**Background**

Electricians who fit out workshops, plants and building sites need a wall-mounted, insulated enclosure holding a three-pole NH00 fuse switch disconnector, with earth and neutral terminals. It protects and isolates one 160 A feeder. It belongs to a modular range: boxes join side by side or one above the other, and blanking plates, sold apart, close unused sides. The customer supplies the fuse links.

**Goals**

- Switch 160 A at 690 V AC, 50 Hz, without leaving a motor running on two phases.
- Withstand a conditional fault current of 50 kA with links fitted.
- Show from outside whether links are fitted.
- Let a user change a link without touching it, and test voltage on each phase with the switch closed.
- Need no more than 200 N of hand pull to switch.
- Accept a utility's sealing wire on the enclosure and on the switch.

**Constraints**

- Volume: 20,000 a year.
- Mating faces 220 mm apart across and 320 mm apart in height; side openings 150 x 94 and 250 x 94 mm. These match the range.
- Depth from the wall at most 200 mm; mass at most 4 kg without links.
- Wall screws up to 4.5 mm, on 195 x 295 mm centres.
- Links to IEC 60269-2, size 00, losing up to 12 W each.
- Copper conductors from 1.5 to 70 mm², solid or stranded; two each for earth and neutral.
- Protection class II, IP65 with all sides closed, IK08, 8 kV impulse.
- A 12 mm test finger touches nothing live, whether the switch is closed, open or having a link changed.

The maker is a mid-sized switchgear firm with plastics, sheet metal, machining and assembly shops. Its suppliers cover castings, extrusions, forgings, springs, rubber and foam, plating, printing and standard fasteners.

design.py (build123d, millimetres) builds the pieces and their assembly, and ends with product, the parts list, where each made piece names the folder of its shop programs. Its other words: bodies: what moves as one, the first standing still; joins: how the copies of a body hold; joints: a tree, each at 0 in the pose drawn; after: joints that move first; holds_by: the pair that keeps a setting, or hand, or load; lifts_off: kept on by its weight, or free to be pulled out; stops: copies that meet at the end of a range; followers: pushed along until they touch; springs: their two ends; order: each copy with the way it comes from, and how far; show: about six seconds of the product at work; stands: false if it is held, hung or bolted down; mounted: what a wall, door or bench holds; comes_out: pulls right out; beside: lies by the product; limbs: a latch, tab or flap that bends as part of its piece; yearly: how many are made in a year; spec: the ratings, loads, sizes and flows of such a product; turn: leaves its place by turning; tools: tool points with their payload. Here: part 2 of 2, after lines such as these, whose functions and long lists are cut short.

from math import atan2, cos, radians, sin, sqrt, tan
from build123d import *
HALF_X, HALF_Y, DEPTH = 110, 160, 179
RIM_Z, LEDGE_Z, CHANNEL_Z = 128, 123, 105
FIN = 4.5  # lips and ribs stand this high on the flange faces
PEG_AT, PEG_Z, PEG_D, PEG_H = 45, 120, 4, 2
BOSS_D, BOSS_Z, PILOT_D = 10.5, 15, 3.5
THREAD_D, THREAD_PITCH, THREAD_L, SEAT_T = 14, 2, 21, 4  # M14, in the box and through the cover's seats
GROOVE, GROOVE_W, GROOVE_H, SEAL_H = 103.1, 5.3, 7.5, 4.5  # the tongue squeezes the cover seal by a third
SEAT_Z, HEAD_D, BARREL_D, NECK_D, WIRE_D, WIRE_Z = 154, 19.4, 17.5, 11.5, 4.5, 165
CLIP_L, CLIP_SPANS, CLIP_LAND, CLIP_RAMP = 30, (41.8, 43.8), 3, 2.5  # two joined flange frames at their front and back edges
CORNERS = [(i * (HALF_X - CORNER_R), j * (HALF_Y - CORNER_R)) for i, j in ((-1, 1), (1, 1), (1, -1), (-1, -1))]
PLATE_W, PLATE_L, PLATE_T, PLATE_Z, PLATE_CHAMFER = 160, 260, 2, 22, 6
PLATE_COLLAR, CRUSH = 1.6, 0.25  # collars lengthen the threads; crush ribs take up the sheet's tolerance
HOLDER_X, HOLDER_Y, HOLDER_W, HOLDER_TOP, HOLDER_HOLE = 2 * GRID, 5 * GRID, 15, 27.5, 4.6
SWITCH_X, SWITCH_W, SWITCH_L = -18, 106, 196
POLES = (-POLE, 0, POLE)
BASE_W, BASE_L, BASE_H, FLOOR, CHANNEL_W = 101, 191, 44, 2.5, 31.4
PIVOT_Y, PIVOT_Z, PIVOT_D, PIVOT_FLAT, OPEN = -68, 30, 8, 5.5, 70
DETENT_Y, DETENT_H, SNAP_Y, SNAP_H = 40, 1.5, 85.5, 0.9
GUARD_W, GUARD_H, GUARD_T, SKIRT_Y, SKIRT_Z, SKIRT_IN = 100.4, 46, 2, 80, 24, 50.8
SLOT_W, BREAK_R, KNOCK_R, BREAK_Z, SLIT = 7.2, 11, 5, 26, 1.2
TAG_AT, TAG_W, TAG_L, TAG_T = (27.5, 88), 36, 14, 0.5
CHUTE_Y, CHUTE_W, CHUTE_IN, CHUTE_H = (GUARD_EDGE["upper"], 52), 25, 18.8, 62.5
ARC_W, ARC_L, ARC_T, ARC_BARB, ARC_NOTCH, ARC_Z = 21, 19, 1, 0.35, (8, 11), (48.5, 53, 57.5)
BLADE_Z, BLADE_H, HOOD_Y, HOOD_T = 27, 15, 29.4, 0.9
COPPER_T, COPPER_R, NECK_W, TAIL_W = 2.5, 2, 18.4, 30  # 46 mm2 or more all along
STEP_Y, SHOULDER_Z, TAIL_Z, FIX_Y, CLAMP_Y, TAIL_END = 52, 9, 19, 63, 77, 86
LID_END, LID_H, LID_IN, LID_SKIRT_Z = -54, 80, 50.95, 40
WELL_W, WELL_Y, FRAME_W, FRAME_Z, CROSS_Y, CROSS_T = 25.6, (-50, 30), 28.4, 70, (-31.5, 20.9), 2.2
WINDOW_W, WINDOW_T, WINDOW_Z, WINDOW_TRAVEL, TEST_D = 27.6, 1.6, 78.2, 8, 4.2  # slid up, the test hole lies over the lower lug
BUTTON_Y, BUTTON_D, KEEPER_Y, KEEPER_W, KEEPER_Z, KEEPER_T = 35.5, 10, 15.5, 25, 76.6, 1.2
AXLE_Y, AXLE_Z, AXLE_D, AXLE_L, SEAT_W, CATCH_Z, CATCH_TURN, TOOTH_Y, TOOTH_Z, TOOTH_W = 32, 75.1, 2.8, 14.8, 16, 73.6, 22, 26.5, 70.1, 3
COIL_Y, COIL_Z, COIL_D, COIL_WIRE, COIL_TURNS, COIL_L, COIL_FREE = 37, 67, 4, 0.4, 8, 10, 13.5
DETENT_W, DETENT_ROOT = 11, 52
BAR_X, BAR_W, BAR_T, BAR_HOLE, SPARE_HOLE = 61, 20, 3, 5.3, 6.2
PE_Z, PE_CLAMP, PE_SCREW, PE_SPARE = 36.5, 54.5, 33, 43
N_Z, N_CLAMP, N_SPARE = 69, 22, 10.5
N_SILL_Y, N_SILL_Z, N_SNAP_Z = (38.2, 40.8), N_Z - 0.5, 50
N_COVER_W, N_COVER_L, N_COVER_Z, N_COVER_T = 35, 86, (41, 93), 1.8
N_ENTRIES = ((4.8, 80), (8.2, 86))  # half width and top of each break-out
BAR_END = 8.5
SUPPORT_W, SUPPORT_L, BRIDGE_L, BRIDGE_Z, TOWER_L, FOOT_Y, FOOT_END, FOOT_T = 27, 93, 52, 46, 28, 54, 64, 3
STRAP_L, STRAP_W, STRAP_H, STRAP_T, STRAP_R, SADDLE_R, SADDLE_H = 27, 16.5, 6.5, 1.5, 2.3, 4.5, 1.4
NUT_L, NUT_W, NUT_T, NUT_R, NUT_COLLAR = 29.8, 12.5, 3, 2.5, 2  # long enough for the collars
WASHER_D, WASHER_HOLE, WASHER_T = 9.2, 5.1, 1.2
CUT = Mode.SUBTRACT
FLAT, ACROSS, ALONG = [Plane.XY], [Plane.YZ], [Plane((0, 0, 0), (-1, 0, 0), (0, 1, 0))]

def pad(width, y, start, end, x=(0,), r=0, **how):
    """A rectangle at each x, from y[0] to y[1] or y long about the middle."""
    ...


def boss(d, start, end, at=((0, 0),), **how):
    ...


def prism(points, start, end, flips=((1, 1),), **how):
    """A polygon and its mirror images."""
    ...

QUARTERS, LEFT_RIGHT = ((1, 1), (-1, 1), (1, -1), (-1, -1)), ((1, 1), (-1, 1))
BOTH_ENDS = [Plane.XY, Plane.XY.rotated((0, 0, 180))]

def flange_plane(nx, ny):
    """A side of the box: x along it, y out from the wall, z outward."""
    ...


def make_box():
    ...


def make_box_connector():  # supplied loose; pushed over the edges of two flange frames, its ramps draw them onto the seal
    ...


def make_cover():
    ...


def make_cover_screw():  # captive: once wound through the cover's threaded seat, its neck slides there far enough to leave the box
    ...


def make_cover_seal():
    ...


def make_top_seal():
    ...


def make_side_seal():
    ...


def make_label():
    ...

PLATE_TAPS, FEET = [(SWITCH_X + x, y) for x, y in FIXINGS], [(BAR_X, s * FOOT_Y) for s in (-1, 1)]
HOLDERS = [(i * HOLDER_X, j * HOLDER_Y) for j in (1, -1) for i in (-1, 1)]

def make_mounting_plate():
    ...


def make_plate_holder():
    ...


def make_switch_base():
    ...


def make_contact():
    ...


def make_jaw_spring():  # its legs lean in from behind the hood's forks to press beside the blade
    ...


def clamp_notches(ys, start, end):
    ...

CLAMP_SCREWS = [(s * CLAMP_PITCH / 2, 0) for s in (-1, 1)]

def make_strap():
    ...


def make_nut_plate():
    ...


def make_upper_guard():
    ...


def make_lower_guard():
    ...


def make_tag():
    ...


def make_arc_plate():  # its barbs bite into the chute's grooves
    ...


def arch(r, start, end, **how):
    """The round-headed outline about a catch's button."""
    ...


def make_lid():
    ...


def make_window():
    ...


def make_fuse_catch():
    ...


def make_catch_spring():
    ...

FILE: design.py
def make_catch_cover():  # keeps the catch in its seat and a finger off the upper lug
    top, wall, gap = KEEPER_Z + KEEPER_T, CROSS_Y[1] + CROSS_T / 2 + 0.15, BUTTON_D + 0.4
    with BuildPart() as cover:
        pad(KEEPER_W, (KEEPER_Y, WELL_Y[1] - 0.15), KEEPER_Z, top, r=0.5, draft=0)
        arch(6.8, KEEPER_Z, top, draft=0)  # its horns hold the catch's axle down
        pad(gap, (BUTTON_Y - gap / 2, BUTTON_Y + 2 * gap), KEEPER_Z, top, r=gap / 2 - 0.1, draft=0, mode=CUT)
        pad(KEEPER_W, (BUTTON_Y + 3, BUTTON_Y + gap), KEEPER_Z, top, draft=0, mode=CUT)
        # Ears slide under the lid's face, and a barb drops behind the cross wall, where the window keeps it
        pad(2, (WELL_Y[1] - 3, WELL_Y[1] + 2.5), KEEPER_Z - 0.9, KEEPER_Z + 0.3, x=(1 - KEEPER_W / 2, KEEPER_W / 2 - 1), draft=0)
        prism([(wall, KEEPER_Z), (wall, KEEPER_Z - 0.7), (wall + 0.5, KEEPER_Z - 0.7), (wall + 2.2, KEEPER_Z)], -3, 3, draft=0, on=ACROSS)
    return cover.part


def support_room(mode):
    pad(SUPPORT_W - 5, SUPPORT_L - 5, 0, PE_Z - 2.5, draft=1, mode=mode)
    pad(BAR_W + 0.7, BRIDGE_L + 1, PE_Z - 2.5, PE_Z + BAR_T + 0.5, mode=mode)
    pad(BAR_W + 0.7, (N_SILL_Y[0] - 0.1, N_SILL_Y[1] + 0.1), PE_Z - 2.5, PE_Z + BAR_T + 0.5, mode=mode, on=BOTH_ENDS)


def make_terminal_support():
    screws, feet = ([(0, s * y) for s in (-1, 1)] for y in (PE_SCREW, FOOT_Y))
    with BuildPart() as support:
        pad(SUPPORT_W, SUPPORT_L, 0, PE_Z, r=1.5, draft=1)
        pad(SUPPORT_W - 1.5, BRIDGE_L, PE_Z, BRIDGE_Z)
        pad(SUPPORT_W - 2, TOWER_L, BRIDGE_Z, N_Z)
        pad(1.8, 18, N_Z, N_Z + BAR_T, x=(-BAR_W / 2 - 1.2, BAR_W / 2 + 1.2), draft=1)
        pad(BAR_W, 2 * FOOT_END, 0, FOOT_T, r=3, draft=1)
        # Sills under the neutral cables, and nubs for the neutral cover's snaps
        pad(SUPPORT_W - 2, N_SILL_Y, PE_Z - 1, N_SILL_Z, on=BOTH_ENDS)
        prism([(11.5, N_SNAP_Z), (16.2, N_SNAP_Z), (16.2, N_SNAP_Z + 1), (15.2, N_SNAP_Z + 4), (11.5, N_SNAP_Z + 4)], -4, 4, LEFT_RIGHT, draft=0, on=ALONG)
        for s in (-1, 1):  # a nest for each PE nut plate
            end = PE_CLAMP + NUT_W / 2 + 0.2
            pad(2.6, tuple(sorted((s * (SUPPORT_L / 2 - 2), s * (end + 1)))), FOOT_T, PE_Z - NUT_T - 0.2)
            pad(2.6, tuple(sorted((s * end, s * (end + 2.2)))), FOOT_T, PE_Z)
        support_room(CUT)
        pad(BAR_W + 0.5, BRIDGE_L - 5, PE_Z + BAR_T + 0.5, BRIDGE_Z - 2.5, mode=CUT)
        pad(BAR_W + 0.3, TOWER_L - 5, BRIDGE_Z - 2.5, N_Z - 2.5, mode=CUT)
        for z, at in ((PE_Z, screws), (N_Z, [(0, 0)])):
            boss(10, z - 2.5, z - 17, at)
            boss(4, z, z - 14.5, at, mode=CUT)
        boss(9, FOOT_T, 14.5, feet)  # the finished block is screwed on from behind the plate
        boss(PILOT_D, 0, 12.5, feet, mode=CUT)
    return support.part


def bar(clamp, screws, spare):
    with BuildPart() as part:
        pad(BAR_W, 2 * (clamp + BAR_END), 0, BAR_T, draft=0)
        boss(BAR_HOLE, 0, BAR_T, [(0, y) for y in screws], draft=0, mode=CUT)
        boss(SPARE_HOLE, 0, BAR_T, [(0, -spare), (0, spare)], draft=0, mode=CUT)
        clamp_notches([-clamp, clamp], 0, BAR_T)
    return part.part


def make_earth_bar():
    return bar(PE_CLAMP, (-PE_SCREW, PE_SCREW), PE_SPARE)


def make_neutral_bar():
    return bar(N_CLAMP, (0,), N_SPARE)


def make_neutral_cover():  # snaps on over the wired clamps; its end walls break out in two widths
    low, top = N_COVER_Z
    with BuildPart() as cover:
        pad(N_COVER_W, N_COVER_L, low, top, r=2)
        pad(N_COVER_W - 2 * N_COVER_T, N_COVER_L - 2 * N_COVER_T, low, top - N_COVER_T, mode=CUT)
        pad(1.8, (N_SILL_Y[0] - 0.2, N_COVER_L / 2 - 1), top - 1, N_SILL_Z, x=(-11.2, 11.2), on=BOTH_ENDS)  # ribs that stand on the sills
        for s in (-1, 1):
            pad(9, (N_SNAP_Z - 0.1, N_SNAP_Z + 5), s * (N_COVER_W / 2 + 1), s * (N_COVER_W / 2 - 4), draft=0, mode=CUT, on=ACROSS)
        for x, end in N_ENTRIES:
            for z in range(low + 2, end - 2, 11):
                pad(SLIT, (z, min(z + 9, end - 1)), -N_COVER_L, N_COVER_L, x=(-x, x), draft=0, mode=CUT, on=ALONG)
            pad(2 * x - 2, (end, end + SLIT), -N_COVER_L, N_COVER_L, draft=0, mode=CUT, on=ALONG)
    return cover.part


def pan_screw(d, length, head_d, head_h, point=0.6):
    with BuildPart() as screw:
        with BuildSketch(Plane.XZ):
            with BuildLine():
                Polyline((0.3 * head_d, head_h), (0, head_h), (0, -length), (0.4 if point > 1 else d / 2 - point, -length), (d / 2, point - length),
                         (d / 2, 0), (head_d / 2, 0), (head_d / 2, 0.45 * head_h))
                TangentArc((head_d / 2, 0.45 * head_h), (0.3 * head_d, head_h), tangent=(0, 1))
            make_face()
        revolve(axis=Axis.Z)
        pad(d, 0.25 * d, head_h, 0.3 * head_h, draft=5, mode=CUT, on=[Plane.XY, Plane.XY.rotated((0, 0, 90))])
    return screw.part


def make_spring_washer():
    with BuildPart() as washer:
        boss(WASHER_D, 0, WASHER_T, draft=0)
        boss(WASHER_HOLE, 0, WASHER_T, draft=0, mode=CUT)
        with Locations(Location((WASHER_D / 2, 0, WASHER_T / 2), (30, 0, 0))):
            Box(WASHER_D / 2, 0.3, 4 * WASHER_T, mode=CUT)
    return washer.part


# The box hangs on a wall at y = 0, its lowest peg at z = 0
BOX = Location((0, 0, HALF_Y + PEG_H), (90, 0, 0))
PLATE = BOX * Pos(0, 0, PLATE_Z + PLATE_T)
SWITCH, SUPPORT = PLATE * Pos(SWITCH_X, 0), PLATE * Pos(BAR_X, 0)
CONTACTS = [SWITCH * Pos(x, 0) * Rot(0, 0, turn) for turn in (0, 180) for x in POLES]
CLAMPS = [(at * Pos(0, CLAMP_Y, TAIL_Z), COPPER_T) for at in CONTACTS]
CLAMPS += [(SUPPORT * Pos(0, s * y, z), BAR_T) for y, z in ((PE_CLAMP, PE_Z), (N_CLAMP, N_Z)) for s in (1, -1)]
WASHERS = [at * Pos(x, y, t + STRAP_T) for at, t in CLAMPS for x, y in CLAMP_SCREWS]

if __name__ == "__main__":
    cover_screw, holder, contact, spring, strap, nut = make_cover_screw(), make_plate_holder(), make_contact(), make_jaw_spring(), make_strap(), make_nut_plate()
    arc_plate, window, washer, connector = make_arc_plate(), make_window(), make_spring_washer(), make_box_connector()
    catch, catch_spring, catch_cover = make_fuse_catch(), make_catch_spring(), make_catch_cover()
    m4x8, m5x20, m5x25 = pan_screw(4, 8, 8, 3.1), pan_screw(5, 20, 9.5, 3.7), pan_screw(5, 25, 9.5, 3.7)
    st42x13, st42x22, st48x16 = pan_screw(4.2, 13, 8, 3.5, 3.4), pan_screw(4.2, 22, 8, 3.5, 3.4), pan_screw(4.8, 16, 9.1, 4, 3.8)
    assembly = Compound(children=[
        BOX * make_box(),  # Box-1
        BOX * flange_plane(0, 1).offset(-FIN).location * make_top_seal(),  # Top seal-1
        BOX * flange_plane(-1, 0).offset(-FIN).location * make_side_seal(),  # Side seal-1
        BOX * make_cover(),  # Cover-1
        BOX * Pos(0, 0, RIM_Z + GROOVE_H) * Rot(0, 180, 0) * make_cover_seal(),  # Cover seal-1
        BOX * Pos(0, 0, DEPTH) * make_label(),  # Label-1
        *[BOX * Pos(x, y) * Rot(0, 0, 45 if x * y > 0 else -45) * cover_screw for x, y in CORNERS],  # Cover screw
        BOX * Pos(0, 0, PLATE_Z) * make_mounting_plate(),  # Mounting plate-1
        *[BOX * Pos(x, y) * Rot(0, 0, 0 if y > 0 else 180) * holder for x, y in HOLDERS],  # Plate holder
        *[BOX * Pos(x, y, HOLDER_TOP) * st42x22 for x, y in HOLDERS],  # Holder screw
        SWITCH * make_switch_base(),  # Switch base-1
        *[PLATE * Pos(x, y, FLOOR) * m4x8 for x, y in PLATE_TAPS],  # Fixing screw
        *[at * contact for at in CONTACTS],  # Contact
        *[at * spring for at in CONTACTS],  # Jaw spring
        *[at * Pos(0, FIX_Y, TAIL_Z + COPPER_T) * st42x13 for at in CONTACTS],  # Contact screw
        *[at * Pos(0, 0, t) * strap for at, t in CLAMPS],  # Strap
        *[at * Pos(0, 0, -NUT_T) * nut for at, t in CLAMPS],  # Nut plate
        *[at * washer for at in WASHERS],  # Spring washer
        *[at * Pos(0, 0, WASHER_T) * m5x20 for at in WASHERS[:12]],  # Phase screw
        *[at * Pos(0, 0, WASHER_T) * m5x25 for at in WASHERS[12:]],  # Terminal screw
        SWITCH * make_upper_guard(),  # Upper guard-1
        *[SWITCH * Pos(x, CHUTE_Y[1] - 2 - ARC_L, z) * arc_plate for x in POLES for z in ARC_Z],  # Arc plate
        SWITCH * Rot(0, 0, 180) * make_lower_guard(),  # Lower guard-1
        SWITCH * Rot(0, 0, 180) * Pos(*TAG_AT, GUARD_H - TAG_T) * make_tag(),  # Tag-1
        SWITCH * make_lid(),  # Lid-1
        *[SWITCH * Pos(x, 0) * catch for x in POLES],  # Fuse catch
        *[SWITCH * Pos(x, COIL_Y, COIL_Z) * catch_spring for x in POLES],  # Catch spring
        *[SWITCH * Pos(x, 0) * catch_cover for x in POLES],  # Catch cover
        *[SWITCH * Pos(x, 0) * window for x in POLES],  # Window
        SUPPORT * make_terminal_support(),  # Terminal support-1
        *[PLATE * Pos(x, y, -PLATE_T) * Rot(180, 0, 0) * st42x13 for x, y in FEET],  # Support screw
        SUPPORT * Pos(0, 0, PE_Z) * make_earth_bar(),  # Earth bar-1
        SUPPORT * Pos(0, 0, N_Z) * make_neutral_bar(),  # Neutral bar-1
        SUPPORT * make_neutral_cover(),  # Neutral cover-1
        *[SUPPORT * Pos(0, y, z + BAR_T) * st48x16 for y, z in ((PE_SCREW, PE_Z), (-PE_SCREW, PE_Z), (0, N_Z))],  # Bar screw
        *[Pos(HALF_X + 7 + 15 * k, -26, CLIP_L / 2) * Rot(0, 0, 90) * Rot(90, 0, 0) * connector for k in range(3)],  # Box connector
    ])


def made(name, material, finish, **more):
    return {name: {"folder": name.lower().replace(" ", "_"), "material": material, "finish": finish, **more}}


def spot(place, x=0, y=0, z=0):
    return [round(v, 3) for v in (place * Pos(x, y, z)).position]


def copies(name, *numbers):
    return [f"{name}-{n}" for n in numbers]


def put(names, way, travel):
    return {"put": names, "from": way, "travel": travel}


def strap_steps(*clamps):
    screws = [2 * n - k for n in clamps for k in (1, 0)]
    return [put(copies("Strap", *clamps), OUT, 45), put(copies("Spring washer", *screws), OUT, 45),
            put([f"Phase screw-{n}" if n <= 12 else f"Terminal screw-{n - 12}" for n in screws], OUT, 60)]


def cover_threads(top, bottom):
    return [{"male": False, "d": THREAD_D, "pitch": THREAD_PITCH, "from": [x, y, top], "to": [x, y, bottom]} for x, y in CORNERS]


OUT, UP, DOWN = [0, -1, 0], [0, 0, 1], [0, 0, -1]
FOUR, THREE, SIX = range(1, 5), range(1, 4), range(1, 7)
GREY, SWITCH_GREY, GREEN, NYLON = "#dededc plastic", "#cdcfd0 plastic", "#72b81e plastic", "PA6-GF30 V0"
CLAMP_STEEL, CLAMP_HRC = "steel C45", 32
LIFT = 120
LOOSE = 360 * (THREAD_L + 0.5) / THREAD_PITCH  # a cover screw has left the box and hangs in the cover
CARRIED = LOOSE + 360 * LIFT / THREAD_PITCH  # and has gone off with it
PIVOT = spot(SWITCH, 0, PIVOT_Y, PIVOT_Z)
SCREWS_OUT = {f"screw {n}": CARRIED for n in FOUR}

product = {
    "name": "Modular enclosure with NH00 fuse switch disconnector",
    "yearly": 20000,
    "pieces": {
        **made("Box", "PC", GREY, threads=cover_threads(RIM_Z, RIM_Z - THREAD_L - 2)), **made("Box connector", "PA6-GF30", GREY),
        **made("Cover", "PC", "clear", threads=cover_threads(SEAT_Z, SEAT_Z - SEAT_T)),
        **made("Cover screw", "PA6-GF30", GREEN, threads=[{"male": True, "d": THREAD_D, "pitch": THREAD_PITCH, "from": [0, 0, RIM_Z], "to": [0, 0, RIM_Z - THREAD_L]}]),
        **made("Cover seal", "foam", "black rubber"), **made("Top seal", "foam", "black rubber"), **made("Side seal", "foam", "black rubber"),
        **made("Label", "PET", "white plastic"), **made("Tag", "PET", "white plastic"),
        **made("Mounting plate", "galvanised steel DX51D", "zinc steel", threads=[{"male": False, "d": 4, "pitch": 0.7, "from": [x, y, PLATE_T], "to": [x, y, -PLATE_COLLAR]} for x, y in PLATE_TAPS]),
        **made("Plate holder", "PA6-GF30", GREY),
        **made("Switch base", NYLON, SWITCH_GREY), **made("Upper guard", NYLON, SWITCH_GREY), **made("Lower guard", NYLON, SWITCH_GREY),
        **made("Lid", NYLON, SWITCH_GREY), **made("Terminal support", NYLON, SWITCH_GREY), **made("Neutral cover", NYLON, SWITCH_GREY),
        **made("Window", "PC V0", "clear", flexible=True), **made("Fuse catch", NYLON, SWITCH_GREY), **made("Catch cover", "PA6 V0", GREEN),
        **made("Catch spring", "stainless steel 304", "stainless steel"),
        **made("Contact", "copper ETP", "silver"), **made("Jaw spring", "stainless spring steel 301", "stainless steel", flexible=True),
        **made("Arc plate", "steel DC01", "zinc steel"), **made("Strap", CLAMP_STEEL, "zinc steel"), **made("Nut plate", CLAMP_STEEL, "zinc steel"),
        **made("Earth bar", "copper ETP", "tin"), **made("Neutral bar", "copper ETP", "tin"),
        "Holder screw": {"bought": "TAPPING 4.2x22"}, "Contact screw": {"bought": "TAPPING 4.2x13"}, "Bar screw": {"bought": "TAPPING 4.8x16"},
        "Support screw": {"bought": "TAPPING 4.2x13"}, "Fixing screw": {"bought": "ISO7045 M4x8"},
        "Phase screw": {"bought": "ISO7045 M5x20"}, "Terminal screw": {"bought": "ISO7045 M5x25"},
        "Spring washer": {"bought": "spring lock washer M5, DIN 127 B, 5.1 x 9.2 x 1.2", "material": "zinc steel", "finish": "zinc steel", "grams": 0.364},
    },
    "bodies": {"box": ["Box-1"], "cover": ["Cover-1", "Cover seal-1", "Label-1"], "lid": ["Lid-1", *copies("Catch cover", *THREE), *copies("Catch spring", *THREE)],
               **{f"screw {n}": [f"Cover screw-{n}"] for n in FOUR}, **{f"window {n}": [f"Window-{n}"] for n in THREE},
               **{f"catch {n}": [f"Fuse catch-{n}"] for n in THREE}},
    "joins": [["Top seal-1", "Box-1", "glue"], ["Side seal-1", "Box-1", "glue"], ["Cover seal-1", "Cover-1", "glue"], ["Label-1", "Cover-1", "glue"],
              ["Tag-1", "Lower guard-1", "glue"],
              ["Upper guard-1", "Switch base-1", "snap"], ["Lower guard-1", "Switch base-1", "snap"], ["Neutral cover-1", "Terminal support-1", "snap"],
              *[[f"Catch cover-{n}", "Lid-1", "snap"] for n in THREE], *[[f"Jaw spring-{n}", f"Contact-{n}", "clamp"] for n in SIX],
              *[[f"Arc plate-{n}", "Upper guard-1", "press"] for n in range(1, 10)]],
    "joints": [
        {"name": "cover", "type": "slide", "on": "box", "moves": "cover", "at": spot(BOX, z=RIM_Z), "axis": OUT, "range": [0, LIFT], "comes_out": True, "after": SCREWS_OUT},
        *[{"name": f"screw {n}", "type": "screw", "on": "box", "moves": f"screw {n}", "at": spot(BOX, *CORNERS[n - 1], RIM_Z), "axis": OUT,
           "pitch": THREAD_PITCH, "range": [0, CARRIED], "comes_out": True} for n in FOUR],
        {"name": "lid", "type": "hinge", "on": "box", "moves": "lid", "at": PIVOT, "axis": [1, 0, 0], "range": [0, OPEN],
         "after": {**SCREWS_OUT, "cover": LIFT}, "holds_by": ["detent left", "Switch base-1"], "lifts_off": True},
        *[{"name": f"window {n}", "type": "slide", "on": "lid", "moves": f"window {n}", "at": spot(SWITCH, POLES[n - 1], 0, WINDOW_Z), "axis": UP,
           "range": [0, WINDOW_TRAVEL], "holds_by": [f"Window-{n}", "Lid-1"]} for n in THREE],
        *[{"name": f"catch {n}", "type": "hinge", "on": "lid", "moves": f"catch {n}", "at": spot(SWITCH, POLES[n - 1], AXLE_Y, AXLE_Z), "axis": [-1, 0, 0],
           "range": [0, CATCH_TURN]} for n in THREE]],
    "springs": [{"copy": f"Catch spring-{n}", "from": ["lid", spot(SWITCH, POLES[n - 1], COIL_Y, COIL_Z)],
                 "to": [f"catch {n}", spot(SWITCH, POLES[n - 1], COIL_Y, COIL_Z + COIL_L)]} for n in THREE],
    "limbs": [{"name": f"detent {name}", "of": "Lid-1", "at": spot(SWITCH, s * (LID_IN + 1), DETENT_Y, DETENT_ROOT), "axis": [0, 0, -s], "range": [0, 4],
               "box": [[s * (LID_IN + 1) - 3, DETENT_Y - DETENT_W / 2, SKIRT_Z - 1], [s * (LID_IN + 1) + 3, DETENT_Y + DETENT_W / 2, DETENT_ROOT]]}
              for name, s in (("left", -1), ("right", 1))],
    "followers": [{"joint": f"detent {name}", "between": [f"detent {name}", "Switch base-1"], "toward": -1} for name in ("left", "right")],
    "stops": [{"joint": "lid", "at": 0, "between": ["Lid-1", "Upper guard-1"]}, {"joint": "lid", "at": OPEN, "between": ["Lid-1", "Lower guard-1"]},
              {"joint": "cover", "at": 0, "between": ["Cover-1", "Box-1"]},
              *[{"joint": f"window {n}", "at": at, "between": [f"Window-{n}", "Lid-1"]} for n in THREE for at in (0, WINDOW_TRAVEL)],
              *[{"joint": f"catch {n}", "at": at, "between": [f"Fuse catch-{n}", "Lid-1"]} for n in THREE for at in (0, CATCH_TURN)]],
    "order": [
        {"put": ["Box-1"]}, put(["Top seal-1"], UP, 15), put(["Side seal-1"], [-1, 0, 0], 15),
        *[{"group": f"contact {n}", "steps": [{"put": [f"Contact-{n}"]}, put([f"Jaw spring-{n}"], DOWN if n < 4 else UP, 25)]} for n in SIX],
        {"group": "upper guard", "steps": [{"put": ["Upper guard-1"]}, put(copies("Arc plate", *range(1, 10)), DOWN, 25)]},
        {"group": "lid", "steps": [{"put": ["Lid-1"]}, put(copies("Catch spring", *THREE), OUT, 20), put(copies("Fuse catch", *THREE), OUT, 15),
                                   *[{"put": [f"Catch cover-{n}"], "path": [[0, 0, -3], [0, -15, 0]]} for n in THREE], put(copies("Window", *THREE), OUT, 20)]},
        {"group": "neutral", "steps": [{"put": ["Neutral bar-1"]}, put(copies("Nut plate", 9, 10), [0, 1, 0], 6), *strap_steps(9, 10)]},
        {"group": "terminals", "steps": [{"put": ["Terminal support-1"]}, put(copies("Nut plate", 7, 8), OUT, 45), put(["Earth bar-1"], UP, 140),
                                         put(copies("Bar screw", 1, 2), OUT, 50), *strap_steps(7, 8), put(["@neutral"], OUT, 35), put(["Bar screw-3"], OUT, 25),
                                         put(["Neutral cover-1"], OUT, 60)]},
        {"group": "plate", "steps": [
            {"put": ["Mounting plate-1"]}, put(["@terminals"], OUT, 10), put(copies("Support screw", 1, 2), [0, 1, 0], 20),
            put(["Switch base-1"], OUT, 90), put(copies("Fixing screw", *FOUR), OUT, 90),
            put(copies("Nut plate", *SIX), OUT, 70), *[put([f"@contact {n}"], OUT, 80) for n in SIX], put(copies("Contact screw", *SIX), OUT, 70), *strap_steps(*SIX),
            put(["@upper guard"], OUT, 70), put(["Lower guard-1"], OUT, 70), put(["Tag-1"], OUT, 10),
            {"put": ["@lid"], "turn": {"at": PIVOT, "axis": [1, 0, 0], "angle": OPEN}, "path": [[0, 0, 15], [0, -60, 0]]},
            put(copies("Plate holder", 1, 2), UP, 20), put(copies("Plate holder", 3, 4), DOWN, 20)]},
        put(["@plate"], OUT, 130), put(copies("Holder screw", *FOUR), OUT, 140),
        {"group": "cover", "steps": [{"put": ["Cover-1"]}, put(["Cover seal-1"], [0, 1, 0], 15), put(["Label-1"], OUT, 10)]},
        put(["@cover"], OUT, 60), put(copies("Cover screw", *FOUR), OUT, 90), put(copies("Box connector", *THREE), [1, 0, 0], 60)],
    "show": [{"move": {f"screw {n}": LOOSE for n in FOUR}, "seconds": 1.2}, {"move": {**SCREWS_OUT, "cover": LIFT}, "seconds": 0.9},
             *[{"move": {f"window {n}": at for n in THREE}, "seconds": 0.4} for at in (WINDOW_TRAVEL, 0)], {"move": {"lid": OPEN}, "seconds": 1.3},
             *[{"move": {f"catch {n}": at for n in THREE}, "seconds": 0.4} for at in (CATCH_TURN, 0)], {"move": {"lid": 0}, "seconds": 1}],
    "stands": False, "mounted": ["Box-1"], "beside": copies("Box connector", *THREE),
    # IP65 holds only once neighbouring boxes or flange plates shut all four sides, and 50 kA only with fuse links; both are sold apart
    "spec": {"size": [2 * HALF_X, DEPTH, 2 * HALF_Y], "grams": 3085, "volts": 690, "amps": 160, "hz": 50, "ka": 50, "watts_lost": 45, "ip": 65,
             "mates": [["Contact-2", "NH00 base", spot(SWITCH, 0, 0, BLADE_Z + BLADE_H / 2), UP]],  # the jaws only: the terminals are strap clamps, not M8 at 100
             "loads": [{"joint": "lid", "newtons": 200}, {"joint": "screw 1", "newton_metres": 2.5}],
             # The links swing out with the lid, which is lifted off; each then slides out while its button is pressed
             "swap": {"pull": OUT, "grip": "Lid-1", "release": "catch 2", "live": False, "tools": True}},
}
